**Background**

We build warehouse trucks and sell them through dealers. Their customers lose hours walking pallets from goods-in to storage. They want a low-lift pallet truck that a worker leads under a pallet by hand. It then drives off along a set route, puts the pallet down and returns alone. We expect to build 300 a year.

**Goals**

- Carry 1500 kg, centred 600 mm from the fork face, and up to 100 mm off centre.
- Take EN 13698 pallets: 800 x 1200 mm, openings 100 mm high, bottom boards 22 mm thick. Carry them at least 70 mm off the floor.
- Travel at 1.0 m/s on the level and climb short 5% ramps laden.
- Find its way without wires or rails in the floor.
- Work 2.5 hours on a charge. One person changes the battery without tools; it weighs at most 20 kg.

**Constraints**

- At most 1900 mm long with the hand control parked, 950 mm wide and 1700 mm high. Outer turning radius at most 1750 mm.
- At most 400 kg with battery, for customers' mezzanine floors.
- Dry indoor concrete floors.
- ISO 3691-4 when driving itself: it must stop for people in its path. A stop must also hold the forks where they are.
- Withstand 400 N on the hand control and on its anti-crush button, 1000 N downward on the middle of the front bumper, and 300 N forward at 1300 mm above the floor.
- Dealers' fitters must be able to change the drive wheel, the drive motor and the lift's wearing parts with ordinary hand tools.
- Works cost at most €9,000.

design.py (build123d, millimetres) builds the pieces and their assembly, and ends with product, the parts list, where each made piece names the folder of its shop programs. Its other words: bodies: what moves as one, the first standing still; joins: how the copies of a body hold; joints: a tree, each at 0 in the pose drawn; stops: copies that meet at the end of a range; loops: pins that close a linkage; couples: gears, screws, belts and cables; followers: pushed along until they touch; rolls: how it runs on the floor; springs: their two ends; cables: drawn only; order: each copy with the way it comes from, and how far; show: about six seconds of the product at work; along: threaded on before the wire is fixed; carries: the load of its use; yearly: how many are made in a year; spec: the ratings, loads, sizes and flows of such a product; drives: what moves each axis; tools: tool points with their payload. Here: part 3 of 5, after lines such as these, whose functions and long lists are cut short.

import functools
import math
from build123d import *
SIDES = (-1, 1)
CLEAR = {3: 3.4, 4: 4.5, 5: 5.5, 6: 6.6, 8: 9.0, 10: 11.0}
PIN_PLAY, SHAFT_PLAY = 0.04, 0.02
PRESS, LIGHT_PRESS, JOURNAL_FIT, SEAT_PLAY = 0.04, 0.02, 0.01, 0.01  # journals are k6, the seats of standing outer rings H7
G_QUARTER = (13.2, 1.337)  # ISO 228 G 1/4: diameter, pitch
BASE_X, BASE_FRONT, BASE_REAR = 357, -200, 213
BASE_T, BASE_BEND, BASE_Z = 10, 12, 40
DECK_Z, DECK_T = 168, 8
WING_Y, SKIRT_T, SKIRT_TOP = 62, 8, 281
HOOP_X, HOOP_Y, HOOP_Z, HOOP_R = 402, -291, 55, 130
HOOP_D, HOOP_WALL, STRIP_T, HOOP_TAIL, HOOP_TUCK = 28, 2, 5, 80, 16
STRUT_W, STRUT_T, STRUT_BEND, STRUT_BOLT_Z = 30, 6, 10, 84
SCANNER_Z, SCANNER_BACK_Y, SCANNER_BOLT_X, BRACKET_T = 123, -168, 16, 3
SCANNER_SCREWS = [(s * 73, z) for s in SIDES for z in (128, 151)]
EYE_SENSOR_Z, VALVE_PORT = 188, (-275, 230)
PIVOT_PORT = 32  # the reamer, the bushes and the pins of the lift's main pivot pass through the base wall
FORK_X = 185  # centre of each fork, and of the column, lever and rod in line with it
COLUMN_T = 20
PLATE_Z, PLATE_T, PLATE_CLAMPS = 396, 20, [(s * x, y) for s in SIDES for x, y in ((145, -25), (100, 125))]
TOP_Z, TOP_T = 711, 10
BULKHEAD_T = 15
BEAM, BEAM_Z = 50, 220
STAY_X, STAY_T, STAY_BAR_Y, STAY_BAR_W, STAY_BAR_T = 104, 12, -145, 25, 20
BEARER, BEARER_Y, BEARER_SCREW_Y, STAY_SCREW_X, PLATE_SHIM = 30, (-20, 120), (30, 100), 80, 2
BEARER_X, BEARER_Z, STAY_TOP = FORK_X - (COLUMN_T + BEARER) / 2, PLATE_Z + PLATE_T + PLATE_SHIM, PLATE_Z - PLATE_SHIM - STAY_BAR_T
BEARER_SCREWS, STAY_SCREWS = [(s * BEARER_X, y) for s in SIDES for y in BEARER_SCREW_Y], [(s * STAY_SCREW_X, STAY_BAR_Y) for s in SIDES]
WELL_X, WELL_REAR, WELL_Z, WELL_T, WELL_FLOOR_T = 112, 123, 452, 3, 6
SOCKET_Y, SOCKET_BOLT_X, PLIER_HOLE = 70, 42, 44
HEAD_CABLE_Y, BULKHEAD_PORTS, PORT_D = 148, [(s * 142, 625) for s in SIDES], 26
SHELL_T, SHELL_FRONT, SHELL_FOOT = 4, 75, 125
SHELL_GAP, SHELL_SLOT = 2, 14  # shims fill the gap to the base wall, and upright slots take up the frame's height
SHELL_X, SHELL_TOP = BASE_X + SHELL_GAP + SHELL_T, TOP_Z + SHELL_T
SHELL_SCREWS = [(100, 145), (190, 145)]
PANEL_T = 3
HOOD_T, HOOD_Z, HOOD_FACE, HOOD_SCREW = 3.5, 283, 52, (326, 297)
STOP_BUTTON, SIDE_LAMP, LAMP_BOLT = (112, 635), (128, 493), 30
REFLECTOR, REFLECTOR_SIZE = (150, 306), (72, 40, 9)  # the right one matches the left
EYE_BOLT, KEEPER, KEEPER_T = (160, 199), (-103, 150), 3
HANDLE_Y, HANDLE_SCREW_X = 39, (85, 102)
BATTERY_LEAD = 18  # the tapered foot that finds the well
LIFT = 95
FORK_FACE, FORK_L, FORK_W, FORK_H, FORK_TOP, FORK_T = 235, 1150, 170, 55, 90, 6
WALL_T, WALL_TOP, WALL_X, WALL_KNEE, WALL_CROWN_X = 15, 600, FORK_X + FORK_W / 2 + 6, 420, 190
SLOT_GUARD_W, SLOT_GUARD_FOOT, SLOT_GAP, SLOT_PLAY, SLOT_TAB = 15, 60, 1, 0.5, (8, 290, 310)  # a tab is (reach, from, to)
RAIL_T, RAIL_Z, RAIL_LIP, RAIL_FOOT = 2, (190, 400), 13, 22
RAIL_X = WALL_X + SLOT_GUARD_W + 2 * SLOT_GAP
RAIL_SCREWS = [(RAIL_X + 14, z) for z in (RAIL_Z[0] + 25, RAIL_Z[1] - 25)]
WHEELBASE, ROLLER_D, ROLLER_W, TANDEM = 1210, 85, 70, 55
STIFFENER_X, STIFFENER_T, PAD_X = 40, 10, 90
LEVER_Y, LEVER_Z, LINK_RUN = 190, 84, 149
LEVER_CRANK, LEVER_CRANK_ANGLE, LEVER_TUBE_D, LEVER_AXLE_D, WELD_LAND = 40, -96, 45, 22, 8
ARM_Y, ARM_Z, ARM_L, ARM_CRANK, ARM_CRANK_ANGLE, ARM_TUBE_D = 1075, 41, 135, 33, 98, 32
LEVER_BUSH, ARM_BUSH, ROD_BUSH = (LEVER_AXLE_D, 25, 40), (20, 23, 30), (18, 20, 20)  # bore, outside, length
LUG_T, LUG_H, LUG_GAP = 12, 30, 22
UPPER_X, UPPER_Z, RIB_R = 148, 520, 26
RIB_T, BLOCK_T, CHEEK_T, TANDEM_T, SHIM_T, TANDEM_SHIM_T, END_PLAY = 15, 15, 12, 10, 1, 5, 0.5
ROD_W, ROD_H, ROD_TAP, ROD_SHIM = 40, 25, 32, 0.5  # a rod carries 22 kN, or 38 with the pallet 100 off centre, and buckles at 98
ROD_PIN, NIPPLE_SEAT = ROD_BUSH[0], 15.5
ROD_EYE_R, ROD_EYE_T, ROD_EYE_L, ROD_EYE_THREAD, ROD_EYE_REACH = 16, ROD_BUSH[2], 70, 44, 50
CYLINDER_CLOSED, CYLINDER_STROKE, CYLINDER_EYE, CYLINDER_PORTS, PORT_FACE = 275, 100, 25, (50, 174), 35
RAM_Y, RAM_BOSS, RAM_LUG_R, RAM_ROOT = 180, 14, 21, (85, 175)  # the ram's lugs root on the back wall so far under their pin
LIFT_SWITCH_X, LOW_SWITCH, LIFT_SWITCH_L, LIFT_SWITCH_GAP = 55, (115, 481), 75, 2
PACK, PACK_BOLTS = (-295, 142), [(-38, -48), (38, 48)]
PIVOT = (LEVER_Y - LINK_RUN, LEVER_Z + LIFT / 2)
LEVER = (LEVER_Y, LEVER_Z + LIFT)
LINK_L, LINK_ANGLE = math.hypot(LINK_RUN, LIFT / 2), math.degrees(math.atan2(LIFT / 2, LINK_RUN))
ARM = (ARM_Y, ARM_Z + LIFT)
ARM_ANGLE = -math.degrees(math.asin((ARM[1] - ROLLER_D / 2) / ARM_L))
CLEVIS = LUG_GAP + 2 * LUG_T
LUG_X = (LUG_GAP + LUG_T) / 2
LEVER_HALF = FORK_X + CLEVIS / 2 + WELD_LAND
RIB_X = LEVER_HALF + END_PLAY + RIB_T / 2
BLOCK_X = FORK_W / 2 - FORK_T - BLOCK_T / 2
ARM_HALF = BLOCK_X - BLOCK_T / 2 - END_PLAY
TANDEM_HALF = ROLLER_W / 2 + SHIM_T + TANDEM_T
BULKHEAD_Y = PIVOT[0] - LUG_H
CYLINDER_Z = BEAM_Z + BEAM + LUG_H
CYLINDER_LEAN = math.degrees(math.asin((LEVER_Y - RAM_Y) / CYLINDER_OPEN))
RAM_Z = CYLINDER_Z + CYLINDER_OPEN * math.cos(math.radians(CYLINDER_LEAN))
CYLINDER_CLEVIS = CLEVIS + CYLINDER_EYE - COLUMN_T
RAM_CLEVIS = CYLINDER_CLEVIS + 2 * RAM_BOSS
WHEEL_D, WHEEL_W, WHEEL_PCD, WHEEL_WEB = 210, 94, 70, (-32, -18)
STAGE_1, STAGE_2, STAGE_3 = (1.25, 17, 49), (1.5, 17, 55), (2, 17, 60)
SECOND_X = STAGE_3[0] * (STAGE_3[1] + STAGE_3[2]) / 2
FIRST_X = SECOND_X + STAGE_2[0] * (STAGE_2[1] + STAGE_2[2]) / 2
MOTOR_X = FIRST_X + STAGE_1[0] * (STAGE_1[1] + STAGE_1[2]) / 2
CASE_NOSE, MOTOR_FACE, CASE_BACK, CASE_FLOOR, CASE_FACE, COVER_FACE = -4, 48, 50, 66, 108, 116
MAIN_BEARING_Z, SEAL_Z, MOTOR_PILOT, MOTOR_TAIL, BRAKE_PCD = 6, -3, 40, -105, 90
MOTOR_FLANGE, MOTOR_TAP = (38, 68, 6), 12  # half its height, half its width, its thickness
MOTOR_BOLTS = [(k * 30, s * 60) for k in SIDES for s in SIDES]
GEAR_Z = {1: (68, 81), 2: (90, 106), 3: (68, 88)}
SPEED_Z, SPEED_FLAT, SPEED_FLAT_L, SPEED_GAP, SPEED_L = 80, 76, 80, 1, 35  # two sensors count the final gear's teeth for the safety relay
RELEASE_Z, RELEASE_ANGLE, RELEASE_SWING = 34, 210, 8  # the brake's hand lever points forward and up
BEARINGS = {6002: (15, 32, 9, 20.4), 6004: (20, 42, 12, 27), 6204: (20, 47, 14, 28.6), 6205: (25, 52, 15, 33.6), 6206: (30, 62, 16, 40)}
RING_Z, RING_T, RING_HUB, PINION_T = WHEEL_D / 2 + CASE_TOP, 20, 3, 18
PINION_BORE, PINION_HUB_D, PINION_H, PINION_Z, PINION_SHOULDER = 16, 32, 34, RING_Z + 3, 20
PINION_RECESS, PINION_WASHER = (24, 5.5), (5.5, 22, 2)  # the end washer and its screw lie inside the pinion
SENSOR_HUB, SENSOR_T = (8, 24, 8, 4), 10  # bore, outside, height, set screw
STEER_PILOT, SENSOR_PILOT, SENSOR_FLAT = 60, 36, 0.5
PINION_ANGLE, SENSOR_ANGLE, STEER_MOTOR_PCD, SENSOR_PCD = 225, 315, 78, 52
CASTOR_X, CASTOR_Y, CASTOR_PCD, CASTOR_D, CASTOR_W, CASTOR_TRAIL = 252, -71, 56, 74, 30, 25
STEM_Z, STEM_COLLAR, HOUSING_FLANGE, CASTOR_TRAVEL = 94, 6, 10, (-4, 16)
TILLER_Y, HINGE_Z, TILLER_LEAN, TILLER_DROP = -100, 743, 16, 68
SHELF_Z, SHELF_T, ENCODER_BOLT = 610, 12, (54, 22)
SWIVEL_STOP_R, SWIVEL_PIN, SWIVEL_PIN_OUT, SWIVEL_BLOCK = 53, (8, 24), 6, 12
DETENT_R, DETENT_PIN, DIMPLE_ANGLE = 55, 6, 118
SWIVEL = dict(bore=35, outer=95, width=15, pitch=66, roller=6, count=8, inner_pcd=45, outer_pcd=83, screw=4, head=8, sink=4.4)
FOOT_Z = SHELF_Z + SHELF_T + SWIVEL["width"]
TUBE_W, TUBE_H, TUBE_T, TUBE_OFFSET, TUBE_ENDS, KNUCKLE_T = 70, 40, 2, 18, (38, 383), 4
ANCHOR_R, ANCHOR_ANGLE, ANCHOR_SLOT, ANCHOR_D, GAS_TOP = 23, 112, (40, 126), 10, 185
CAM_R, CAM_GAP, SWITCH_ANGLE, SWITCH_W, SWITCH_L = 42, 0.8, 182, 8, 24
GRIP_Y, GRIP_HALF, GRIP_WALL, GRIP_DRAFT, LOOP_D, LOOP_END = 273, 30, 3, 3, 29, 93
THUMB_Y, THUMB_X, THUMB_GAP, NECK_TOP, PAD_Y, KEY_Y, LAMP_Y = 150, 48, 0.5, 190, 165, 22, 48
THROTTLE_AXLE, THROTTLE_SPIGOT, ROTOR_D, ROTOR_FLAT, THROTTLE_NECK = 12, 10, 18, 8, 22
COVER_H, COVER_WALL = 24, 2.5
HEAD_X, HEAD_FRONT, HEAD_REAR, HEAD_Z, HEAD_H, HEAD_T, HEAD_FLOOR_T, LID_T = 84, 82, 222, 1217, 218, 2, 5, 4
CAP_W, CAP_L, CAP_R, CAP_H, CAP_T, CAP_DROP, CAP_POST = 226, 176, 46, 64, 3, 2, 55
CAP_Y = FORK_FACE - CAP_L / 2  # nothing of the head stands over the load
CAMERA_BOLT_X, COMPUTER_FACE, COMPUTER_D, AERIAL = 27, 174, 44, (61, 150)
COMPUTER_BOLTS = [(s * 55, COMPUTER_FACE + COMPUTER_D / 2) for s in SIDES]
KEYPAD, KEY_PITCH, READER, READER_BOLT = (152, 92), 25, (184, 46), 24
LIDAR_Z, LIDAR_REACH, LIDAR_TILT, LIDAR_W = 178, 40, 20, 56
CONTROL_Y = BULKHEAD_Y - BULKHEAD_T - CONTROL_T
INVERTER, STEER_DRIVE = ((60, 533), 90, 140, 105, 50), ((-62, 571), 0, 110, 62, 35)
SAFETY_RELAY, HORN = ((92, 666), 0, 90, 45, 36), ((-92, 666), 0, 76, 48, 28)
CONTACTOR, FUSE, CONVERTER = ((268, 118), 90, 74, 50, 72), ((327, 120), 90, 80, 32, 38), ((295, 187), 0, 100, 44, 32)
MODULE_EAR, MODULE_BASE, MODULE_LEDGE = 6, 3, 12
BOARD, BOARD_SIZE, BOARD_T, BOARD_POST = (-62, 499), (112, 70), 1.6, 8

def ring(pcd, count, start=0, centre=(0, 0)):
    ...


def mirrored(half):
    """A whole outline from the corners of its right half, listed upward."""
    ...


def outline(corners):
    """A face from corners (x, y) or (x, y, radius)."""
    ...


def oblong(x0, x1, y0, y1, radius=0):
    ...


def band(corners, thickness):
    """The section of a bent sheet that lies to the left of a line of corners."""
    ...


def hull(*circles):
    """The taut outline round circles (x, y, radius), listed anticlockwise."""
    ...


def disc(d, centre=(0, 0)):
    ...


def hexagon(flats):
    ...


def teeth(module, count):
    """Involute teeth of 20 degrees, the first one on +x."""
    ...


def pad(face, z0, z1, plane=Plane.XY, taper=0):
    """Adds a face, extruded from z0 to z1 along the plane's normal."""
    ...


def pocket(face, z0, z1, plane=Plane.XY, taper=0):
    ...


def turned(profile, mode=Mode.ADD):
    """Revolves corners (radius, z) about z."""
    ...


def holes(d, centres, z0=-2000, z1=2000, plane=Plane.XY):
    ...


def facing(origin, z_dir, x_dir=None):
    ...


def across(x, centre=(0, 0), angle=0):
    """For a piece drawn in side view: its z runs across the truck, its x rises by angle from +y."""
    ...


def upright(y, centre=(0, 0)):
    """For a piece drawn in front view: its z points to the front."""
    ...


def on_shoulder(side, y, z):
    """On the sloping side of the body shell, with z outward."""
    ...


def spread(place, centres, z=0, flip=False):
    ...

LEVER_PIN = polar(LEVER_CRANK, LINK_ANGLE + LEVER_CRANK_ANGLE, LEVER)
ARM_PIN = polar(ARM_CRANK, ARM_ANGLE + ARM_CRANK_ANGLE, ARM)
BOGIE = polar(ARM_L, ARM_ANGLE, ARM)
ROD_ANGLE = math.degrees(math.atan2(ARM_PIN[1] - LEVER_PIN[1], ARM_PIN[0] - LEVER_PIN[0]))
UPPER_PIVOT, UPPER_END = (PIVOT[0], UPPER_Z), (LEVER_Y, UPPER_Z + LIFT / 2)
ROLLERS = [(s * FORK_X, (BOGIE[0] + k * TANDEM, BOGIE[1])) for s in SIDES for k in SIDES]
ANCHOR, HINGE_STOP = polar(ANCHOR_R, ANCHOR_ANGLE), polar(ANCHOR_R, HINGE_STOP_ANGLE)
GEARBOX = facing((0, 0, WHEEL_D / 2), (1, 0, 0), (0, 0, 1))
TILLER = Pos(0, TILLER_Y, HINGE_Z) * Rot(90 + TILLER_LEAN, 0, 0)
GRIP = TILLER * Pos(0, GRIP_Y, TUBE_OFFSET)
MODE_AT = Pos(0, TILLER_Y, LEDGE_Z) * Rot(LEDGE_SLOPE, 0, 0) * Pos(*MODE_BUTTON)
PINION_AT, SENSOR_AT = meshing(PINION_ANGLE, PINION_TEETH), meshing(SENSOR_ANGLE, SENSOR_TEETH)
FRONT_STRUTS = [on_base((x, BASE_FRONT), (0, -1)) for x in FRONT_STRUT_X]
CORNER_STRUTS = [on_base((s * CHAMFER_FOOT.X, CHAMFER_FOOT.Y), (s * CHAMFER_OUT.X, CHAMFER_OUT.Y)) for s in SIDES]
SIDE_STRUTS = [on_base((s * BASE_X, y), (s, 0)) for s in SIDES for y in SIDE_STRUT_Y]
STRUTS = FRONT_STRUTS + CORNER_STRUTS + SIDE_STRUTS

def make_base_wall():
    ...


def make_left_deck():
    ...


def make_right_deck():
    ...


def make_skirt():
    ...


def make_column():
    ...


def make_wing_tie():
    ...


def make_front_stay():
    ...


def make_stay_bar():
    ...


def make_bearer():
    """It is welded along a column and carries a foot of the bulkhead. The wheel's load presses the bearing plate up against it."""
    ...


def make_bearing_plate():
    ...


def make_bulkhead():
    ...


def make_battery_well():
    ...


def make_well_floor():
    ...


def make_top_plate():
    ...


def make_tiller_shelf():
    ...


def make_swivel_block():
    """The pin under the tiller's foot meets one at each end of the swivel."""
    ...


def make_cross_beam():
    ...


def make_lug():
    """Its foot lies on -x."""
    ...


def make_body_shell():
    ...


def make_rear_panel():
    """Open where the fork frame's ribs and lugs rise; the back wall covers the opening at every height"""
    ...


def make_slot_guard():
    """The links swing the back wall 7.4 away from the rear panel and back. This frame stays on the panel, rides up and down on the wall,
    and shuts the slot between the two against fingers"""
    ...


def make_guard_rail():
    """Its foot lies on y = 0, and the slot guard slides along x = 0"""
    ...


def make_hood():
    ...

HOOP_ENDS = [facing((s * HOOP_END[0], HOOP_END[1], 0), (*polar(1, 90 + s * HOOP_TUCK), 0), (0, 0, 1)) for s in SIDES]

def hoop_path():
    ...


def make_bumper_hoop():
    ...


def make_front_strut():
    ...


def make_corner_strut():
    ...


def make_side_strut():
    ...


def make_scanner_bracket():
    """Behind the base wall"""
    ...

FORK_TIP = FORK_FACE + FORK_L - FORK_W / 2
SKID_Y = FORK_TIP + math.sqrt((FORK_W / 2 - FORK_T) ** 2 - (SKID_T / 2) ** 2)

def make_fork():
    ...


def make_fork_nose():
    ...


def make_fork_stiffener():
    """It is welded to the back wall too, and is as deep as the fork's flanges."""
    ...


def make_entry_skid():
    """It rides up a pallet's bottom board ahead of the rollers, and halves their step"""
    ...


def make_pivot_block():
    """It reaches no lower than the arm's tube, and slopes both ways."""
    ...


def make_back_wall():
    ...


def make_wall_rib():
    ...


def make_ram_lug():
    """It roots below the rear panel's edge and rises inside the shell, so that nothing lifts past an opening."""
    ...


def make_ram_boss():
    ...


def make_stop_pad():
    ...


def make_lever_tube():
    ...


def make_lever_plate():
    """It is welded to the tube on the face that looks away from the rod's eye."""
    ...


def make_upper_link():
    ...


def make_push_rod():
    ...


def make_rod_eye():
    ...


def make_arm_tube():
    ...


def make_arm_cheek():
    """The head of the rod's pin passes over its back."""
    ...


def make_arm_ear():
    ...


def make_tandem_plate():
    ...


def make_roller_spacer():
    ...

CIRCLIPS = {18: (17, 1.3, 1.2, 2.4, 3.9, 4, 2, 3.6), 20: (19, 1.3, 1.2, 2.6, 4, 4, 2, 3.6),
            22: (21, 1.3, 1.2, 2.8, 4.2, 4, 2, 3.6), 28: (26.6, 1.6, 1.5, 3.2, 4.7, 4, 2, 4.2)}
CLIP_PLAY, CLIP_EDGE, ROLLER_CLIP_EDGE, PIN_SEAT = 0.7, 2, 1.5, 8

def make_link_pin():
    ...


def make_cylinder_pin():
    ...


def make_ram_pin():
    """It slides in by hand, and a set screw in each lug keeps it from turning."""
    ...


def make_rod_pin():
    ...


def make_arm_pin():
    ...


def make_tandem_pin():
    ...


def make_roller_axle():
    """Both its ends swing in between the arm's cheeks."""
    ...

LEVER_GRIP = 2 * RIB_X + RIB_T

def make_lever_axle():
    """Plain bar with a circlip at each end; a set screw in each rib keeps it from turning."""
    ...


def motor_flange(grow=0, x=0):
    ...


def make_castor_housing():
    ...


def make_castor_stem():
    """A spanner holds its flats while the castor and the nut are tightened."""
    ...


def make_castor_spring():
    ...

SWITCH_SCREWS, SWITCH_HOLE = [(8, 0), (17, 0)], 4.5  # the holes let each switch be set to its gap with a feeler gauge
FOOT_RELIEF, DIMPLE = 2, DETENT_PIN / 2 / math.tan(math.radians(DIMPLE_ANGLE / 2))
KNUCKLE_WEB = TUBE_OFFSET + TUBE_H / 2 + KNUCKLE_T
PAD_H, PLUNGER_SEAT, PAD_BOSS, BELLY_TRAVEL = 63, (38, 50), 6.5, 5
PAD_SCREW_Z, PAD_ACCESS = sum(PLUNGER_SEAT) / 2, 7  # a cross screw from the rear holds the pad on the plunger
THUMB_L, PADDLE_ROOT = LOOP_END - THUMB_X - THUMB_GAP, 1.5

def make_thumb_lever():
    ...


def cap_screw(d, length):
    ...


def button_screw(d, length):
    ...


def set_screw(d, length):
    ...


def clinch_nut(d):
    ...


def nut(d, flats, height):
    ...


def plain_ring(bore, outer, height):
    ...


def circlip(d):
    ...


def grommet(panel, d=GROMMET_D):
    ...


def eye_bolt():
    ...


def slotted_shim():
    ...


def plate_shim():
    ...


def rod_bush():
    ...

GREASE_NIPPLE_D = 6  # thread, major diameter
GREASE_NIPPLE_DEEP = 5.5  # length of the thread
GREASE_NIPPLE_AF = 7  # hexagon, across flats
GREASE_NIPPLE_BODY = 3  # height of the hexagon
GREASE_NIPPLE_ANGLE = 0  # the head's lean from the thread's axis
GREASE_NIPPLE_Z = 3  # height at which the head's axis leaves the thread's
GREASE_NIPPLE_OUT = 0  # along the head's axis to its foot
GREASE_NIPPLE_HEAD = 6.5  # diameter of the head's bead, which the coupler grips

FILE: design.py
def make_grease_nipple_nipple():
    lean = math.radians(GREASE_NIPPLE_ANGLE)
    along = (math.sin(lean), 0, math.cos(lean))
    with BuildPart() as nipple:
        Cylinder(GREASE_NIPPLE_D / 2, GREASE_NIPPLE_DEEP, align=(Align.CENTER, Align.CENTER, Align.MAX))
        chamfer(nipple.edges().group_by(Axis.Z)[0], 0.6)
        with BuildSketch():
            RegularPolygon(GREASE_NIPPLE_AF / 2, 6, major_radius=False, rotation=30)  # a flat faces +x
        extrude(amount=GREASE_NIPPLE_BODY)
        with BuildSketch(Plane(origin=(0, 0, GREASE_NIPPLE_Z), x_dir=(along[2], 0, -along[0]), z_dir=(0, -1, 0))):  # half the head
            f = GREASE_NIPPLE_OUT
            Polygon((0, 0), (3, 0), (3, f), (2.45, f + 1.4), (2.45, f + 2.8), (GREASE_NIPPLE_HEAD / 2, f + 3.8), (GREASE_NIPPLE_HEAD / 2, f + 4.9), (1.6, f + 7.5), (0, f + 7.5), align=None)
        revolve(axis=Axis((0, 0, GREASE_NIPPLE_Z), along))
        with Locations(Plane(origin=(0, 0, GREASE_NIPPLE_Z), x_dir=(along[2], 0, -along[0]), z_dir=along).offset(GREASE_NIPPLE_OUT + 7.5)):
            Cylinder(1, 1, mode=Mode.SUBTRACT)
            with Locations((0, 0, -0.9)):
                Sphere(0.9)  # the ball that closes it
        with Locations((0, 0, -GREASE_NIPPLE_DEEP)):
            Cylinder(1.25, GREASE_NIPPLE_DEEP + GREASE_NIPPLE_Z, align=(Align.CENTER, Align.CENTER, Align.MIN), mode=Mode.SUBTRACT)
    return nipple.part


def detent_body():
    with BuildPart() as body:
        turned([(0, -28), (4.8, -28), (6, -26.8), (6, -1.2), (4.8, 0), (DETENT_PIN / 2 + 0.05, 0), (DETENT_PIN / 2 + 0.05, -12), (0, -12)])
        pocket(hexagon(4), -28, -24)
    return body.part


def detent_pin():
    """The centre of its round nose is on z = 0."""
    with BuildPart() as pin:
        Sphere(DETENT_PIN / 2)
        pad(disc(DETENT_PIN), -7, 0)
    return pin.part


def barrel_switch(d, length):
    with BuildPart() as switch:
        pad(disc(d), 0, length)
    return switch.part


# ---------------------------------------------------------------- bought units

def drive_hub():
    (a, b), half = WHEEL_WEB, WHEEL_W / 2
    with BuildPart() as hub:
        turned([(20, a), (76, a, 4), (78, -half), (85, -half), (85, half), (78, half), (76, b, 4), (20, b)])
        holes(CLEAR[10], ring(WHEEL_PCD, 5))
    return hub.part


def tyre(bore, outer, width, edge):
    with BuildPart() as tread:
        turned([(bore / 2, -width / 2), (outer / 2, -width / 2, edge), (outer / 2, width / 2, edge), (bore / 2, width / 2)])
    return tread.part


def load_roller():
    _, seat, depth, _ = BEARINGS[6204]
    half = ROLLER_W / 2
    with BuildPart() as roller:
        end = [(20, half - depth), ((seat - LIGHT_PRESS) / 2, half - depth), ((seat - LIGHT_PRESS) / 2, half), (ROLLER_D / 2, half, 5)]
        turned(end + [(p[0], -p[1], *p[2:]) for p in end[::-1]])
    return roller.part


def traction_motor_case():
    with BuildPart() as case:
        turned([(8.1, MOTOR_TAIL), (56, MOTOR_TAIL), (60, MOTOR_TAIL + 4), (60, MOTOR_FACE - 8), (47, MOTOR_FACE - 4), (47, MOTOR_FACE),
                (MOTOR_PILOT / 2 - 0.02, MOTOR_FACE), (MOTOR_PILOT / 2 - 0.02, MOTOR_FACE + 6), (8.1, MOTOR_FACE + 6)])
        pad(oblong(-22, 22, -80, -50, 4), -95, -50)  # terminal box
        pad(motor_flange() - disc(MOTOR_PILOT), MOTOR_FACE - MOTOR_FLANGE[2], MOTOR_FACE)
        holes(CLEAR[6], MOTOR_BOLTS, MOTOR_FACE - MOTOR_FLANGE[2], MOTOR_FACE)
        holes(5, ring(BRAKE_PCD, 3, 180), MOTOR_TAIL, MOTOR_TAIL + 12)
    return case.part


def traction_motor_rotor():
    with BuildPart() as rotor:
        turned([(0, MOTOR_TAIL - 22), (7, MOTOR_TAIL - 22), (7, MOTOR_TAIL), (8, MOTOR_TAIL), (8, CASE_FLOOR), (0, CASE_FLOOR)])
        pad(teeth(*STAGE_1[:2]), CASE_FLOOR, GEAR_Z[1][1] - 0.5)
        pad(oblong(-9, -6, -2.5, 2.5), MOTOR_TAIL - 20, MOTOR_TAIL - 2)  # the brake's key
    return rotor.part


BRAKE_L, BRAKE_DISC, BRAKE_PLATE, BRAKE_SCREWS = 42.8, 7, 6, ring(BRAKE_PCD, 3, 90)
RELEASE_AT = Pos(0, 0, RELEASE_Z) * Rot(0, 0, RELEASE_ANGLE)


def brake_body():
    low = BRAKE_DISC + BRAKE_PLATE + 0.2
    with BuildPart() as body:
        turned([(15.5, low), (51.5, low), (51.5, BRAKE_L - 1.03), (50.47, BRAKE_L), (32.4, BRAKE_L), (32.4, BRAKE_L - 0.8), (15.5, BRAKE_L - 0.8)])
        for centre in BRAKE_SCREWS:
            pad(disc(9, centre), 0, low)
        holes(5.3, BRAKE_SCREWS)
        pocket(oblong(-2.1, 2.1, -55, -48.5), low + 7.58, low + 10.18)  # its leads leave here
        for s in SIDES:
            holes(6.1, [(0, 0)], s * 45.9, s * 52, Plane(RELEASE_AT * Rot(90, 0, 0)))
    return body.part


def brake_lever():
    """The yoke draws the brake's plate off the disc, and locks there; its draw bolts and catch are left out"""
    with BuildPart() as lever:
        pad(band([(-7, -57), (57, -57, 56.5), (57, 57, 56.5), (-7, 57)], 3), -6, 6)
        for s in SIDES:
            pad(disc(6), s * 46, s * 54, Plane.XZ)
        pad(disc(8), 56, 68, Plane.YZ)
        pad(disc(12), 68, 92, Plane.YZ)
    return lever.part


def brake_plate():
    with BuildPart() as plate:
        pad(disc(102) - disc(31), BRAKE_DISC, BRAKE_DISC + BRAKE_PLATE)
        holes(9.4, BRAKE_SCREWS)
    return plate.part


def brake_rotor():
    with BuildPart() as rotor:
        turned([(7, 0), (39.5, 0), (39.5, BRAKE_DISC), (15, BRAKE_DISC), (15, 20), (7, 20)])
        pocket(oblong(-2.5, 2.5, 0, 9.3), 0, 20)
    return rotor.part


# The steering units' heights count from the top of the bearing plate.
NOSE_Z, SHAFT_Z = RING_Z + PINION_T + SENSOR_HUB[2] + 7 - PLATE_Z - PLATE_T, RING_Z + 1 - PLATE_Z - PLATE_T
SHOULDER_AT = PINION_Z + PINION_H - PLATE_Z - PLATE_T

SHAFT_END, SHAFT_TAP = SHOULDER_AT - PINION_H + PINION_RECESS[1] + END_PLAY, 12.5  # the shaft ends short of the washer; its centre is DIN 332 DR M5


def steering_motor_case():
    with BuildPart() as case:
        pilot, bore, nose = STEER_PILOT / 2 - SHAFT_PLAY, PINION_SHOULDER / 2 + 0.1, SHOULDER_AT + 2
        turned([(bore, nose), (pilot - 0.5, nose), (pilot, nose + 0.5), (pilot, 0), (45, 0), (45, 8), (30, 8), (30, 42), (0, 42), (0, 0), (bore, 0)])
        pad(oblong(-30, 30, -30, 30, 14), 42, 130)
        pad(disc(52), 130, 152)
        holes(CLEAR[5], ring(STEER_MOTOR_PCD, 4))
    return case.part


def steering_motor_shaft():
    with BuildPart() as shaft:
        pad(disc(PINION_BORE - SHAFT_PLAY), SHAFT_END, SHOULDER_AT)
        pad(disc(PINION_SHOULDER), SHOULDER_AT, -0.1)
        pad(oblong(7, 10, -2.5, 2.5), SHAFT_END + 1, SHOULDER_AT - 1)  # its key
        holes(5, [(0, 0)], SHAFT_END, SHAFT_END + SHAFT_TAP)
    return shaft.part


def steering_encoder_case():
    with BuildPart() as case:
        pilot = SENSOR_PILOT / 2 - SHAFT_PLAY
        turned([(4.1, NOSE_Z), (pilot - 0.5, NOSE_Z), (pilot, NOSE_Z + 0.5), (pilot, 0), (31, 0), (31, 3), (20, 3), (20, 30), (0, 30), (0, 0), (4.1, 0)])
        holes(CLEAR[4], ring(SENSOR_PCD, 2, 45))
    return case.part


def steering_encoder_shaft():
    with BuildPart() as shaft:
        pad(disc(SENSOR_HUB[0] - SHAFT_PLAY), SHAFT_Z + PINION_T - SENSOR_T, -0.1)
        pocket(oblong(-5, 5, SENSOR_HUB[0] / 2 - SENSOR_FLAT, 5), SHAFT_Z, SHAFT_Z + PINION_T + SENSOR_HUB[2])
    return shaft.part


def cylinder_eye(x, neck):
    pad(disc(40, (x, 0)) + oblong(x, x + neck, -16, 16), -CYLINDER_EYE / 2, CYLINDER_EYE / 2, Plane.XZ)
    holes(20.2, [(x, 0)], plane=Plane.XZ)


def cylinder_barrel():
    """It lies along x, with its G 1/4 ports upward."""
    gland = CYLINDER_PORTS[1]
    with BuildPart() as barrel:
        revolve(outline([(24, 0), (24, 23), (26, 25), (229, 25), (229, 24), (230.5, 24), (230.5, 25), (237, 25), (239, 23), (239, 0)]), Axis.X)
        for x in CYLINDER_PORTS:
            pad(disc(21.2, (x, 0)), 0, PORT_FACE)
        holes(G_QUARTER[0], [(x, 0) for x in CYLINDER_PORTS], PORT_FACE - 12, PORT_FACE)
        holes(40, [(0, 0)], gland - 32 - CYLINDER_STROKE, gland, Plane.YZ)
        holes(25.1, [(0, 0)], gland, 240, Plane.YZ)
        cylinder_eye(0, 24)
    return barrel.part


def cylinder_ram():
    piston = CYLINDER_PORTS[1] - CYLINDER_STROKE
    with BuildPart() as ram:
        pad(disc(39.9), piston - 32, piston, Plane.YZ)
        pad(disc(25), piston, CYLINDER_CLOSED - 22, Plane.YZ)
        cylinder_eye(CYLINDER_CLOSED, -24)
    return ram.part


def hose_elbow():
    with BuildPart() as elbow:
        pad(disc(G_QUARTER[0]), -10, 0)
        pad(oblong(-9.5, 9.5, -9.5, 9.5, 3), 0, 21)
        pad(disc(17, (0, 12)), 0, -32, Plane.XZ)
    return elbow.part


def breather():
    with BuildPart() as plug:
        pad(disc(G_QUARTER[0]), -8, 0)
        pad(hexagon(17), 0, 7)
    return plug.part


def power_pack():
    with BuildPart() as pack:
        pad(oblong(-50, 50, -60, 60, 3), 0, 55)  # manifold
        turned([(0, -122), (40, -122, 10), (40, 205, 8), (0, 205)])  # tank below, motor above
        pad(disc(22, (34, 44)), 55, 80)  # G 1/4 port with its hose fitting
        pad(disc(28, (33, -44)), 55, 100)  # lowering valve
        pad(oblong(-20, 20, 36, 62, 3), 130, 180)  # start relay
        holes(10, PACK_BOLTS, 0, 20)
    return pack.part


def castor_head():
    with BuildPart() as head:
        turned([(0, -12), (28, -12), (28, -8), (24, -6), (6, -6), (6, 18), (0, 18)])
        pad(hexagon(30), -6, 0)
    return head.part


def castor_fork():
    top, x = STEM_Z - 12.1, CASTOR_W / 2 + 2
    with BuildPart() as fork:
        pad(disc(58), top - 4, top)
        for s in SIDES:
            pad(outline([(-18, top - 4), (CASTOR_TRAIL - 6, CASTOR_D / 2 - 14, 8), (CASTOR_TRAIL + 14, CASTOR_D / 2 - 8, 8), (18, top - 4)]), s * x, s * (x + 4), Plane.YZ)
        pad(disc(10, (CASTOR_TRAIL, CASTOR_D / 2)), -x - 6, x + 6, Plane.YZ)
    return fork.part


GAS_END = (GAS_TOP, TUBE_OFFSET)
GAS_L, GAS_EYE_T = math.dist(GAS_END, ANCHOR), 10


def gas_spring_tube():
    with BuildPart() as tube:
        pad(disc(22), 16, 112, Plane.YZ)
        pad(hull((0, 0, 9), (16, 0, 6)) - disc(ANCHOR_D + 0.1), -GAS_EYE_T / 2, GAS_EYE_T / 2)
        holes(10.2, [(0, 0)], 40, 112, Plane.YZ)
    return tube.part


def gas_spring_rod():
    with BuildPart() as rod:
        pad(disc(9.9), 78, GAS_L - 16, Plane.YZ)
        pad(oblong(GAS_L - 16, GAS_L - 6, -5.5, 5.5), -GAS_EYE_T / 2, GAS_EYE_T / 2)
        pad(disc(18, (GAS_L, 0)) - disc(ANCHOR_D + 0.1, (GAS_L, 0)), -GAS_EYE_T / 2, GAS_EYE_T / 2)
    return rod.part


def tiller_encoder_case():
    with BuildPart() as case:
        pad(outline(mirrored([(30, -30, 12), (62, 14, 4), (62, 30, 4)])), -3, 0)
        pad(disc(58), -20, -3)
        holes(32.2, [(0, 0)])
        holes(CLEAR[4], [(s * ENCODER_BOLT[0], ENCODER_BOLT[1]) for s in SIDES])
    return case.part


COLLAR_SCREW = facing((0, -18.5, -24.5), (0, -1, 0))


def tiller_encoder_hub():
    with BuildPart() as hub:
        turned([(12.5, -28), (18.5, -28), (18.5, -21), (16, -21), (16, -1), (12.5, -1)])
        holes(4, [(0, 0)], -10, 1, Plane(COLLAR_SCREW))
    return hub.part


def hinge_switch():
    """Its sensing face is x = 0."""
    with BuildPart() as case:
        pad(oblong(0, SWITCH_L, -SWITCH_W / 2, SWITCH_W / 2, 0.5), -SWITCH_W / 2, SWITCH_W / 2)
        holes(3, SWITCH_SCREWS)
    return case.part


def throttle_case():
    """Its fixed steel axle carries the ends of both grip loops, so that no hand load reaches the rotor."""
    with BuildPart() as case:
        Box(72, 26, 28)
        Box(40, 26, 2 * (GRIP_HALF - GRIP_WALL))
        pad(disc(THROTTLE_NECK), 4 - THUMB_X, THUMB_X - 4, Plane.YZ)
        for s in SIDES:  # collars outside the grip's neck
            pad(disc(THROTTLE_NECK + 4), s * 41.1, s * (THUMB_X - 4), Plane.YZ)
        holes(ROTOR_D + 0.1, [(0, 0)], plane=Plane.YZ)
        pad(disc(THROTTLE_AXLE), END_PLAY - LOOP_END, LOOP_END - END_PLAY, Plane.YZ)
        pad(disc(THROTTLE_SPIGOT), -LOOP_END - 6, LOOP_END + 6, Plane.YZ)
        pad(oblong(-18, 18, -4, 4), 0, 14)
    return case.part


def throttle_shaft():
    """The hollow rotor, with a window for the axle's root."""
    with BuildPart() as shaft:
        pad(disc(ROTOR_D), -THUMB_X, THUMB_X, Plane.YZ)
        for s in SIDES:
            pad(disc(ROTOR_D) & oblong(-ROTOR_D, ROTOR_FLAT, -ROTOR_D, ROTOR_D), s * THUMB_X, s * (THUMB_X + THUMB_L), Plane.YZ)
        holes(THROTTLE_AXLE + 1, [(0, 0)], plane=Plane.YZ)
        pocket(oblong(-18.1, 18.1, -ROTOR_D, ROTOR_D), 0, ROTOR_D)
    return shaft.part


def belly_switch_case():
    with BuildPart() as case:
        turned([(0, -23), (11, -23), (11, -3.7), (7, -3.7), (7, 0), (10, 0), (10, 2), (4.1, 2), (4.1, -11 - BELLY_TRAVEL), (0, -11 - BELLY_TRAVEL)])
    return case.part


PLUNGER_HOLE = PAD_Y + PAD_SCREW_Z - NECK_TOP


def belly_switch_plunger():
    with BuildPart() as plunger:
        pad(disc(8), -10, PAD_Y + PLUNGER_SEAT[1] - NECK_TOP)
        holes(3, [(0, PLUNGER_HOLE)], plane=Plane.XZ)
    return plunger.part


def panel_part(bezel, height, thread, depth):
    """A switch, lamp or sensor that a nut holds in a panel; the panel's face is z = 0."""
    with BuildPart() as part:
        turned([(0, -depth), (thread / 2, -depth), (thread / 2, 0), (bezel / 2, 0), (bezel / 2, height, height / 2), (0, height)])
    return part.part


def oblong_part(width, length, height, thread, depth):
    """The same with an oblong face."""
    with BuildPart() as part:
        pad(oblong(-width / 2, width / 2, -length / 2, length / 2, 4), 0, height, taper=8)
        fillet(part.edges().group_by(Axis.Z)[-1], 1.5)
        pad(disc(thread), -depth, 0)
    return part.part


def key_and_spare():
    with BuildPart() as key:
        pad(oblong(-11, 11, -2.5, 2.5, 2), 0, 22)
        pad(disc(18, (8, -9)) - disc(15, (8, -9)), 14, 15.5)
        pad(disc(20, (11, -24)) + outline([(12, -30), (5, -28), (-5, -52), (1, -55)]), 15, 17)
    return key.part


def eye_sensor():
    with BuildPart() as sensor:
        add(panel_part(62, 9, 22, 28))
        holes(11, [(s * 11, -2) for s in SIDES], 6, 9)
    return sensor.part


def stop_guard():
    with BuildPart() as guard:
        turned([(11.15, 0), (29, 0), (27, 30), (24.5, 30), (25.5, 1), (11.15, 1)])
        pocket(outline([(-12, 9, 5), (12, 9, 5), (21, 31), (-21, 31)]), -40, 40, Plane.YZ)
    return guard.part


def stop_body():
    with BuildPart() as body:
        turned([(0, -13), (11, -13), (11, 0), (14.75, 0), (14.75, 11, 1.2), (9.17, 11), (9.17, 5), (0, 5)])
    return body.part


def stop_head():
    with BuildPart() as head:
        turned([(0, 9), (9.15, 9), (9.15, 20), (15, 20, 1.5), (15, 39, 9.5), (0, 39)])
    return head.part


def stop_nut():
    with BuildPart() as part:
        pad(disc(29) - disc(22), -8, -2)
        holes(2.9, ring(29, 12))
    return part.part


def stop_contacts():
    """The short block latches onto the button."""
    with BuildPart() as block:
        pad(oblong(-14.75, 14.75, -14.75, 14.75, 2), -31, -13)
        pocket(oblong(-15, -8, -7, 7), -28, -20)  # the socket for its keyed plug
    return block.part


def side_lamp():
    with BuildPart() as lamp:
        pad(oblong(-44, 44, -43, 43, 6), 0, 12, taper=8)
        holes(4, [(s * LAMP_BOLT, 0) for s in SIDES], 0, 9)
    return lamp.part


def reflector():
    length, height, thick = REFLECTOR_SIZE
    with BuildPart() as lens:
        pad(oblong(-length / 2, length / 2, -height / 2, height / 2, 4), 0, thick, taper=5)
        fillet(lens.edges().group_by(Axis.Z)[-1], 1.5)
    return lens.part


BATTERY_H = SHELL_TOP - WELL_Z
HANDLE_SCREWS = [(s * x, HANDLE_Y) for s in SIDES for x in HANDLE_SCREW_X]


def battery():
    plan = oblong(2 - WELL_X, WELL_X - 2, BULKHEAD_Y + 2, WELL_REAR - 2, 8)
    with BuildPart() as pack:
        pad(plan, BATTERY_LEAD, BATTERY_H)
        pad(plan, BATTERY_LEAD, 0, taper=20)
        pocket(oblong(-53, 53, SOCKET_Y - 22, SOCKET_Y + 22, 3), 0, 22)
        pad(oblong(-58, 58, BULKHEAD_Y + 7, HANDLE_Y + 9, 6), BATTERY_H, BATTERY_H + 7, taper=20)  # the charging socket's cover
        holes(5, HANDLE_SCREWS, BATTERY_H - 10, BATTERY_H)
    return pack.part


def battery_handle():
    with BuildPart() as handle:
        pad(band(mirrored([(108, -8), (72, 36, 40)]), 13), -HANDLE_Y - 32, -HANDLE_Y - 12, Plane.XZ)
        split(bisect_by=Plane.XY)
        for s in SIDES:
            pad(oblong(s * 76, s * 110, HANDLE_Y - 10, HANDLE_Y + 34, 4), 0, 4)
        holes(CLEAR[5], HANDLE_SCREWS)
    return handle.part


def battery_socket():
    with BuildPart() as socket:
        pad(oblong(-51, 51, -20, 20, 3), 0, 4)
        pad(oblong(-30, 30, -15, 15, 3), -24, 22)
        holes(CLEAR[5], [(s * SOCKET_BOLT_X, 0) for s in SIDES])
    return socket.part


def contact_strip():
    section = (disc(HOOP_D + 2 * STRIP_T) - disc(HOOP_D)) & oblong(-HOOP_D, HOOP_D, -HOOP_D, -2)
    with BuildPart() as strip:
        sweep(HOOP_ENDS[0] * section, hoop_path())
    return strip.part


def low_scanner():
    with BuildPart() as scanner:
        pad(outline(mirrored([(40, -82, 39.5), (40, 0)])), -24, 24)
        pocket(oblong(-45, 45, -90, -36) - outline(mirrored([(37, -79, 36.5), (37, 0)])), -12, 16)  # its window
        holes(5, [(s * SCANNER_BOLT_X, 0) for s in SIDES], 0, 10, Plane.XZ)
    return scanner.part


def top_scanner():
    with BuildPart() as scanner:
        pad(oblong(-LIDAR_W / 2, LIDAR_W / 2, -22, 28, 6), -12, 20, Plane.XZ)
        pad(disc(46, (0, 3)), -12, -31, Plane.XZ, taper=8)
        for s in SIDES:
            holes(4, [(0, 0)], s * (LIDAR_W / 2 - 8), s * LIDAR_W / 2, Plane.YZ)
    return scanner.part


def camera():
    with BuildPart() as body:
        pad(oblong(-33, 33, -15, 15, 4), 0, 4)
        pad(oblong(-18, 18, -18, 18, 3), 0, 28)
        pad(disc(28), 28, 48)
        holes(CLEAR[4], [(s * CAMERA_BOLT_X, 0) for s in SIDES])
    return body.part


def computer():
    with BuildPart() as case:
        pad(oblong(-66, 66, COMPUTER_FACE, COMPUTER_FACE + COMPUTER_D, 4), 0, 140)
        holes(5, COMPUTER_BOLTS, 0, 10)
    return case.part


def keypad():
    """Twelve number keys, with start and stop above them."""
    with BuildPart() as keys:
        pad(oblong(-40, 40, -65, 65, 3), 0, 1.5)
        for column, row in [(c, r) for c in (-1, 0, 1) for r in range(-2, 3) if c or r < 2]:
            pad(Pos(column * KEY_PITCH, row * KEY_PITCH) * oblong(-11, 11, -11, 11, 2), 1.5, 3)
    return keys.part


def card_reader():
    with BuildPart() as case:
        pad(oblong(-36, 36, -43, 43, 4), 0, 21)
        holes(4, [(0, s * READER_BOLT) for s in SIDES], 0, 9)
    return case.part


def aerial():
    with BuildPart() as rod:
        turned([(0, -8), (5, -8), (5, 0), (7, 0), (7, 8), (5.5, 10), (4.5, 115, 3), (0, 115)])
    return rod.part


def module_case(module):
    _, _, length, width, height = module
    body = length / 2 - 2 * MODULE_EAR
    with BuildPart() as case:
        pad(oblong(-length / 2, length / 2, -width / 2, width / 2, 3), 0, MODULE_BASE)
        pad(oblong(-body, body, -width / 2, width / 2, 3), MODULE_BASE, height)
        pocket(oblong(-body, body, -width / 2, MODULE_LEDGE - width / 2), height - MODULE_LEDGE, height)  # the ledge with its terminals
        holes(CLEAR[4], [(s * (length / 2 - MODULE_EAR), 0) for s in SIDES])
    return case.part


# ---------------------------------------------------------------- assembly

RAISED = Pos(0, 0, LIFT)
PLATE_TOP = Pos(0, 0, PLATE_Z + PLATE_T)
PINION, SENSOR = Pos(0, 0, PINION_Z) * PINION_AT, Pos(0, 0, RING_Z + 1) * SENSOR_AT
FOOT = Pos(0, TILLER_Y, FOOT_Z)
SHELF = Pos(0, TILLER_Y, SHELF_Z)
GRIP_REAR = GRIP * Rot(0, 180, 0)
COVER = GRIP * Pos(0, 0, GRIP_HALF)
COVER_TOP = COVER * Pos(0, 0, COVER_H)
BELLY_PAD = GRIP * facing((0, PAD_Y, 0), (0, 1, 0))
GAS = TILLER * facing((0, *GAS_END), (1, 0, 0), (0, ANCHOR[0] - GAS_TOP, ANCHOR[1] - TUBE_OFFSET))
HEAD = Pos(0, 0, HEAD_Z)
LID = Pos(0, CAP_Y, HEAD_Z + HEAD_H)
CAP = LID * Pos(0, 0, -CAP_DROP)
LIDAR = upright(HEAD_FRONT, (0, HEAD_Z + LIDAR_Z))
LIDAR_PIVOT = LIDAR * Pos(0, 0, HEAD_T + LIDAR_REACH)
BULKHEAD_FACE, CONTROL_FACE, DECK = upright(BULKHEAD_Y - BULKHEAD_T), upright(CONTROL_Y), Pos(0, 0, DECK_Z)
CASTORS = [Pos(s * CASTOR_X, CASTOR_Y) for s in SIDES]
STOPS = [on_shoulder(s, *STOP_BUTTON) for s in SIDES]
LAMPS = [on_shoulder(s, *SIDE_LAMP) for s in SIDES]
MODULES = [(CONTROL_FACE, INVERTER), (CONTROL_FACE, STEER_DRIVE), (BULKHEAD_FACE, SAFETY_RELAY), (BULKHEAD_FACE, HORN),
           (DECK, CONTACTOR), (DECK, FUSE), (DECK, CONVERTER)]
BOARD_AT = CONTROL_FACE * Pos(*BOARD, BOARD_POST)
DETENT = FOOT * Pos(0, DETENT_R, FOOT_RELIEF)
DETENT_SEAT = DIMPLE - DETENT_PIN / 2 / math.sin(math.radians(DIMPLE_ANGLE / 2))
KNUCKLE_FACE = TILLER * Pos(0, 0, KNUCKLE_WEB)


def module_place(k):
    face, (centre, turn, *_) = MODULES[k]
    return face * Pos(*centre) * Rot(0, 0, turn)


def outward(x, centre, half):
    """On the outer face of something that reaches half to each side of x, with z away from the truck's middle."""
    side = -1 if x < 0 else 1
    return facing((x + side * half, *centre), (side, 0, 0))


def clips(pins, d, grip):
    return [pin * Pos(0, 0, -grip - CLIP_PLAY - CIRCLIPS[d][2] - 0.05) for pin in pins]


def ends(x, centre, half):
    """At both ends of a tube or roller, with z inward."""
    return [facing((x + k * half, *centre), (-k, 0, 0)) for k in SIDES]


LINK_PINS = [outward(s * x, c, CLEVIS / 2) for x, c in ((FORK_X, PIVOT), (UPPER_X, UPPER_PIVOT), (UPPER_X, UPPER_END)) for s in SIDES]
CYLINDER_AT = facing((0, LEVER_Y, CYLINDER_Z), (0, -1, 0), (0, 0, 1)) * Rot(0, -CYLINDER_LEAN, 0)
RAM = (RAM_Y, RAM_Z)
CYLINDER_PIN, RAM_PIN = outward(0, (LEVER_Y, CYLINDER_Z), CYLINDER_CLEVIS / 2), outward(0, RAM, RAM_CLEVIS / 2)
HIGH_SWITCH_AT = Pos(LIFT_SWITCH_X, LEVER_Y, LEVER[1] + LEVER_TUBE_D / 2 + LIFT_SWITCH_GAP)
LOW_SWITCH_AT = outward(-UPPER_X, LOW_SWITCH, COLUMN_T / 2 + LIFT_SWITCH_GAP)
ROD_PINS = [outward(s * FORK_X, c, CLEVIS / 2) for c in (LEVER_PIN, ARM_PIN) for s in SIDES]
ARM_PINS = [outward(s * FORK_X, ARM, BLOCK_X + BLOCK_T / 2) for s in SIDES]
TANDEM_PINS = [outward(s * FORK_X, BOGIE, ARM_HALF) for s in SIDES]
ROLLER_AXLES = [outward(x, c, TANDEM_HALF) for x, c in ROLLERS]
ROD_EYES = [across(s * FORK_X, c, ROD_ANGLE + turn) for s in SIDES for c, turn in ((LEVER_PIN, 0), (ARM_PIN, 180))]
ROLLER_ENDS = [end for x, c in ROLLERS for end in ends(x, c, ROLLER_W / 2)]
LUGS = [across(k * (CYLINDER_CLEVIS - LUG_T) / 2, (LEVER_Y, CYLINDER_Z), 90) for k in SIDES]
LUGS += [across(s * UPPER_X + k * LUG_X, c, turn) for c, turn in ((UPPER_PIVOT, 0), (UPPER_END, 180)) for s in SIDES for k in SIDES]
SHAFTS = {"wheel": GEARBOX, "second": GEARBOX * Pos(SECOND_X, 0), "first": GEARBOX * Pos(FIRST_X, 0), "motor": GEARBOX * Pos(MOTOR_X, 0)}
BRAKE = SHAFTS["motor"] * Pos(0, 0, MOTOR_TAIL) * Rot(180, 0, 0) * Rot(0, 0, 90)
RELEASE = BRAKE * RELEASE_AT
SPEED_SENSORS = [GEARBOX * facing((0, s * (STAGE_3[0] * (STAGE_3[2] + 2) / 2 + SPEED_GAP), SPEED_Z), (0, s, 0)) for s in SIDES]
PLATE_SHIMS = [Pos(x, y, PLATE_Z + PLATE_T) * Rot(0, 0, 90 if x < 0 else -90) for x, y in BEARER_SCREWS] + spread(Pos(), STAY_SCREWS, PLATE_Z - PLATE_SHIM)
PANEL_FACE = BASE_REAR + PANEL_T
RAILS = [Pos(s * RAIL_X, PANEL_FACE, sum(RAIL_Z) / 2) * Rot(0, 180 * (s < 0), 0) for s in SIDES]
SECOND_SEATS = [SHAFTS["second"] * Pos(0, 0, z) for z in (CASE_FLOOR - BEARINGS[6004][2], CASE_FACE)]
FIRST_SEATS = [SHAFTS["first"] * Pos(0, 0, z) for z in (CASE_FLOOR - BEARINGS[6002][2], CASE_FACE)]

if __name__ == "__main__":
    lug, link_pin, rod_pin, arm_pin, tandem_pin, roller_axle = make_lug(), make_link_pin(), make_rod_pin(), make_arm_pin(), make_tandem_pin(), make_roller_axle()
    column, wing_tie, front_stay, upper_link, lever_plate = make_column(), make_wing_tie(), make_front_stay(), make_upper_link(), make_lever_plate()
    fork, nose, stiffener, block, rib, stop_pad = make_fork(), make_fork_nose(), make_fork_stiffener(), make_pivot_block(), make_wall_rib(), make_stop_pad()
    push_rod, arm_tube, cheek, ear, tandem_plate = make_push_rod(), make_arm_tube(), make_arm_cheek(), make_arm_ear(), make_tandem_plate()
    roller_spacer, roller, thumb_lever = make_roller_spacer(), load_roller(), make_thumb_lever()
    skid, ram_lug, ram_boss, rod_eye = make_entry_skid(), make_ram_lug(), make_ram_boss(), make_rod_eye()
    front_strut, corner_strut, side_strut = make_front_strut(), make_corner_strut(), make_side_strut()
    housing, stem, spring = make_castor_housing(), make_castor_stem(), make_castor_spring()
    bush_20, shim, clip_18, clip_20 = plain_ring(20, 23, 20), plain_ring(20, 28, SHIM_T), circlip(ROD_PIN), circlip(20)
    assembly = Compound(children=[
        Pos() * make_base_wall(),  # Base wall-1
        DECK * make_left_deck(),  # Left deck-1
        DECK * make_right_deck(),  # Right deck-1
        Pos() * make_skirt(),  # Skirt-1
        *[across(s * FORK_X) * column for s in SIDES],  # Column
        *[facing((s * (FORK_X + COLUMN_T / 2), WING_Y + 1.5 * SKIRT_T, 0), (0, -s, 0), (s, 0, 0)) * wing_tie for s in SIDES],  # Wing tie
        *[across(s * STAY_X) * front_stay for s in SIDES],  # Front stay
        Pos(0, STAY_BAR_Y, STAY_TOP + STAY_BAR_T / 2) * make_stay_bar(),  # Stay bar-1
        *[Pos(s * BEARER_X, 0, BEARER_Z + BEARER / 2) * make_bearer() for s in SIDES],  # Bearer
        Pos(0, 0, PLATE_Z) * make_bearing_plate(),  # Bearing plate-1
        *[place * plate_shim() for place in PLATE_SHIMS],  # Plate shim
        *[place * cap_screw(10, 40) for place in spread(Pos(), BEARER_SCREWS, PLATE_Z, True) + spread(Pos(), STAY_SCREWS, STAY_TOP, True)],  # Bearer screw
        upright(BULKHEAD_Y) * make_bulkhead(),  # Bulkhead-1
        Pos() * make_battery_well(),  # Battery well-1
        Pos(0, 0, WELL_Z) * make_well_floor(),  # Well floor-1
        Pos(0, 0, TOP_Z) * make_top_plate(),  # Top plate-1
        SHELF * make_tiller_shelf(),  # Tiller shelf-1
        *[SHELF * Pos(s * (SWIVEL_STOP_R + 2), (SWIVEL_PIN[0] + SWIVEL_BLOCK) / 2, SHELF_T + SWIVEL["width"] / 2) * make_swivel_block() for s in SIDES],  # Swivel block
        Pos(0, LEVER_Y, BEAM_Z + BEAM / 2) * make_cross_beam(),  # Cross beam-1
        *[place * lug for place in LUGS],  # Lug
        *[upright(BULKHEAD_Y, c) * grommet(BULKHEAD_T, PORT_D) for c in BULKHEAD_PORTS],  # Bulkhead grommet
        Pos(0, HEAD_CABLE_Y, TOP_Z - TOP_T) * grommet(TOP_T, PORT_D),  # Top grommet-1

        Pos() * make_body_shell(),  # Body shell-1
        upright(PANEL_FACE) * make_rear_panel(),  # Rear panel-1
        RAISED * upright(PANEL_FACE + SLOT_PLAY + WALL_T) * make_slot_guard(),  # Slot guard-1
        *[place * make_guard_rail() for place in RAILS],  # Guard rail
        *[facing((s * x, PANEL_FACE + RAIL_T, z), (0, 1, 0)) * button_screw(4, 6) for s in SIDES for x, z in RAIL_SCREWS],  # Rail screw
        *[across(s * (BASE_X + SHELL_GAP / 2) - SHELL_GAP / 2, c) * slotted_shim() for s in SIDES for c in SHELL_SCREWS],  # Shell shim
        *[outward(s * SHELL_X, c, 0) * button_screw(6, 16) for s in SIDES for c in SHELL_SCREWS],  # Shell screw
        *[Pos(s * EYE_BOLT[0], EYE_BOLT[1], SHELL_TOP) * eye_bolt() for s in SIDES],  # Eye bolt
        *[place * stop_guard() for place in STOPS],  # Stop guard
        *[place * Pos(0, 0, 1) * stop_body() for place in STOPS],  # Stop button
        *[place * Pos(0, 0, 1) * stop_head() for place in STOPS],  # Stop head
        *[place * Pos(0, 0, 2 - SHELL_T) * stop_nut() for place in STOPS],  # Stop nut
        *[place * Pos(0, 0, 1) * stop_contacts() for place in STOPS],  # Stop contacts
        *[place * side_lamp() for place in LAMPS],  # Side lamp
        *[at * cap_screw(4, 10) for place in LAMPS for at in spread(place, [(s * LAMP_BOLT, 0) for s in SIDES], -SHELL_T, True)],  # Lamp screw
        *[outward(s * SHELL_X, REFLECTOR, 0) * reflector() for s in SIDES],  # Reflector
        Pos() * make_hood(),  # Hood-1

        MODE_AT * oblong_part(28, 48, 7, 16, 18),  # Mode button-1
        MODE_AT * Pos(0, 0, -HOOD_T - 3) * nut(16, 19, 3),  # Mode nut-1
        *[upright(WING_Y - HOOD_T, (s * HOOD_SCREW[0], HOOD_SCREW[1])) * plain_ring(6.4, 18, 1.6) for s in SIDES],  # Hood washer
        *[upright(WING_Y - HOOD_T - 1.6, (s * HOOD_SCREW[0], HOOD_SCREW[1])) * button_screw(6, 12) for s in SIDES],  # Hood screw
        Pos(0, 0, HOOP_Z) * make_bumper_hoop(),  # Bumper hoop-1
        *[place * front_strut for place in FRONT_STRUTS],  # Front strut
        *[place * corner_strut for place in CORNER_STRUTS],  # Corner strut
        *[place * side_strut for place in SIDE_STRUTS],  # Side strut
        *[place * Pos(0, STRUT_BOLT_Z, STRUT_T) * button_screw(8, 16) for place in STRUTS],  # Bumper screw
        Pos(0, 0, HOOP_Z) * contact_strip(),  # Contact strip-1
        *[Pos(0, 0, HOOP_Z) * end * panel_part(HOOP_D, 4, HOOP_D - 2 * HOOP_WALL, 12) for end in HOOP_ENDS],  # Tube plug
        upright(WING_Y, VALVE_PORT) * panel_part(26.5, 1.5, 22.5, 9),  # Port plug-1
        *[outward(s * BASE_X, PIVOT, 0) * panel_part(PIVOT_PORT + 4, 1.5, PIVOT_PORT, BASE_T + 1) for s in SIDES],  # Pivot plug
        Pos() * make_scanner_bracket(),  # Scanner bracket-1
        *[facing((x, BASE_FRONT + BASE_T + BRACKET_T, z), (0, 1, 0)) * clinch_nut(5) for x, z in SCANNER_SCREWS],  # Bracket nut
        Pos(0, SCANNER_BACK_Y, SCANNER_Z) * low_scanner(),  # Low scanner-1
        *[upright(BASE_FRONT, c) * button_screw(5, 16) for c in SCANNER_SCREWS],  # Bracket screw
        *[facing((s * SCANNER_BOLT_X, SCANNER_BACK_Y + BRACKET_T, SCANNER_Z), (0, 1, 0)) * button_screw(5, 10) for s in SIDES],  # Scanner screw
        upright(BASE_FRONT, (0, EYE_SENSOR_Z)) * eye_sensor(),  # Eye sensor-1
        upright(BASE_FRONT + SKIRT_T + 5, (0, EYE_SENSOR_Z)) * nut(22, 27, 5),  # Eye sensor nut-1

        RAISED * upright(FORK_FACE) * make_back_wall(),  # Back wall-1
        *[Pos(s * FORK_X, 0, LIFT) * fork for s in SIDES],  # Fork
        *[Pos(s * FORK_X, FORK_TIP, LIFT + FORK_TOP - FORK_T) * nose for s in SIDES],  # Fork nose
        *[across(s * FORK_X + k * STIFFENER_X, (FORK_FACE, LIFT + FORK_TOP - FORK_T)) * stiffener for s in SIDES for k in SIDES],  # Fork stiffener
        *[across(s * FORK_X, (SKID_Y, LIFT + FORK_TOP - FORK_T)) * skid for s in SIDES],  # Entry skid
        *[across(s * FORK_X + k * BLOCK_X, ARM) * block for s in SIDES for k in SIDES],  # Pivot block
        *[across(s * RIB_X, LEVER) * rib for s in SIDES],  # Wall rib
        *[across(s * PAD_X, (FORK_FACE - WALL_T, LIFT + BEAM_Z + BEAM)) * stop_pad for s in SIDES],  # Stop pad
        *[across(s * (RAM_CLEVIS - LUG_T) / 2, RAM) * ram_lug for s in SIDES],  # Ram lug
        *[place * ram_boss for place in ends(0, RAM, RAM_CLEVIS / 2 - LUG_T)],  # Ram boss
        across(0, LEVER) * make_lever_tube(),  # Lever tube-1
        *[across(s * FORK_X + k * LUG_X, LEVER, LINK_ANGLE) * lever_plate for s in SIDES for k in SIDES],  # Lever plate
        *[place * plain_ring(*LEVER_BUSH) for place in ends(0, LEVER, LEVER_HALF)],  # Lever bush
        across(0, LEVER) * make_lever_axle(),  # Lever axle-1
        *[place * circlip(LEVER_AXLE_D) for place in clips(ends(0, LEVER, 0), LEVER_AXLE_D, LEVER_GRIP / 2)],  # Lever clip
        *[facing((s * RIB_X, LEVER_Y, LEVER[1] - (LEVER_AXLE_D - PIN_PLAY) / 2 - 16), (0, 0, -1)) * set_screw(6, 16) for s in SIDES],  # Axle set screw
        *[across(s * UPPER_X, UPPER_PIVOT, LINK_ANGLE) * upper_link for s in SIDES],  # Upper link
        *[pin * Pos(0, 0, -(CLEVIS + COLUMN_T) / 2) * bush_20 for pin in LINK_PINS],  # Link bush
        *[place * link_pin for place in LINK_PINS],  # Link pin
        *[place * clip_20 for place in clips(LINK_PINS, 20, CLEVIS)],  # Link clip
        CYLINDER_AT * cylinder_barrel(),  # Cylinder barrel-1
        CYLINDER_AT * Pos(CYLINDER_STROKE, 0) * cylinder_ram(),  # Cylinder ram-1
        CYLINDER_AT * Pos(CYLINDER_PORTS[0], 0, PORT_FACE) * hose_elbow(),  # Hose elbow-1
        CYLINDER_AT * Pos(CYLINDER_PORTS[1], 0, PORT_FACE) * breather(),  # Breather-1
        CYLINDER_PIN * make_cylinder_pin(),  # Cylinder pin-1
        RAM_PIN * make_ram_pin(),  # Ram pin-1
        *[upright(RAM_Y - (20 - PIN_PLAY) / 2 - 10, (s * (RAM_CLEVIS - LUG_T) / 2, RAM_Z)) * set_screw(6, 10) for s in SIDES],  # Ram set screw
        *[place * clip_20 for place in clips([CYLINDER_PIN], 20, CYLINDER_CLEVIS) + clips([RAM_PIN], 20, RAM_CLEVIS)],  # Cylinder clip
        *[place * barrel_switch(12, LIFT_SWITCH_L) for place in (HIGH_SWITCH_AT, LOW_SWITCH_AT)],  # Lift switch
        *[place * nut(12, 18, 6) for place in (Pos(LIFT_SWITCH_X, LEVER_Y, BEAM_Z + BEAM), outward(-FORK_X, LOW_SWITCH, COLUMN_T / 2))],  # Switch nut
        DECK * Pos(*PACK) * power_pack(),  # Power pack-1
        *[place * cap_screw(10, 25) for place in spread(DECK * Pos(*PACK), PACK_BOLTS, -DECK_T, True)],  # Pack screw
        *[eye * Pos(ROD_EYE_REACH, 0) * Rot(0, 90, 0) * push_rod for eye in ROD_EYES[::2]],  # Push rod
        *[eye * Rot(0, 90, 0) * rod_eye for eye in ROD_EYES],  # Rod eye
        *[eye * rod_bush() for eye in ROD_EYES],  # Rod bush
        *[eye * Rot(0, -90, 0) * Pos(0, 0, NIPPLE_SEAT) * make_grease_nipple_nipple() for eye in ROD_EYES],  # Grease nipple
        *[eye * Pos(ROD_EYE_REACH - 8, 0) * Rot(0, 90, 0) * nut(16, 24, 8) for eye in ROD_EYES],  # Rod nut
        *[eye * Pos(0, 0, (k * (ROD_EYE_T + ROD_SHIM) - ROD_SHIM) / 2) * plain_ring(ROD_PIN, 25, ROD_SHIM) for eye in ROD_EYES for k in SIDES],  # Rod shim
        *[place * rod_pin for place in ROD_PINS],  # Rod pin
        *[place * clip_18 for place in clips(ROD_PINS, ROD_PIN, CLEVIS)],  # Rod clip
        *[across(s * FORK_X, ARM) * arm_tube for s in SIDES],  # Arm tube
        *[across(s * FORK_X + k * (ARM_HALF - CHEEK_T / 2), ARM, ARM_ANGLE) * cheek for s in SIDES for k in SIDES],  # Arm cheek
        *[across(s * FORK_X + k * LUG_X, ARM, ARM_ANGLE + ARM_CRANK_ANGLE) * ear for s in SIDES for k in SIDES],  # Arm ear
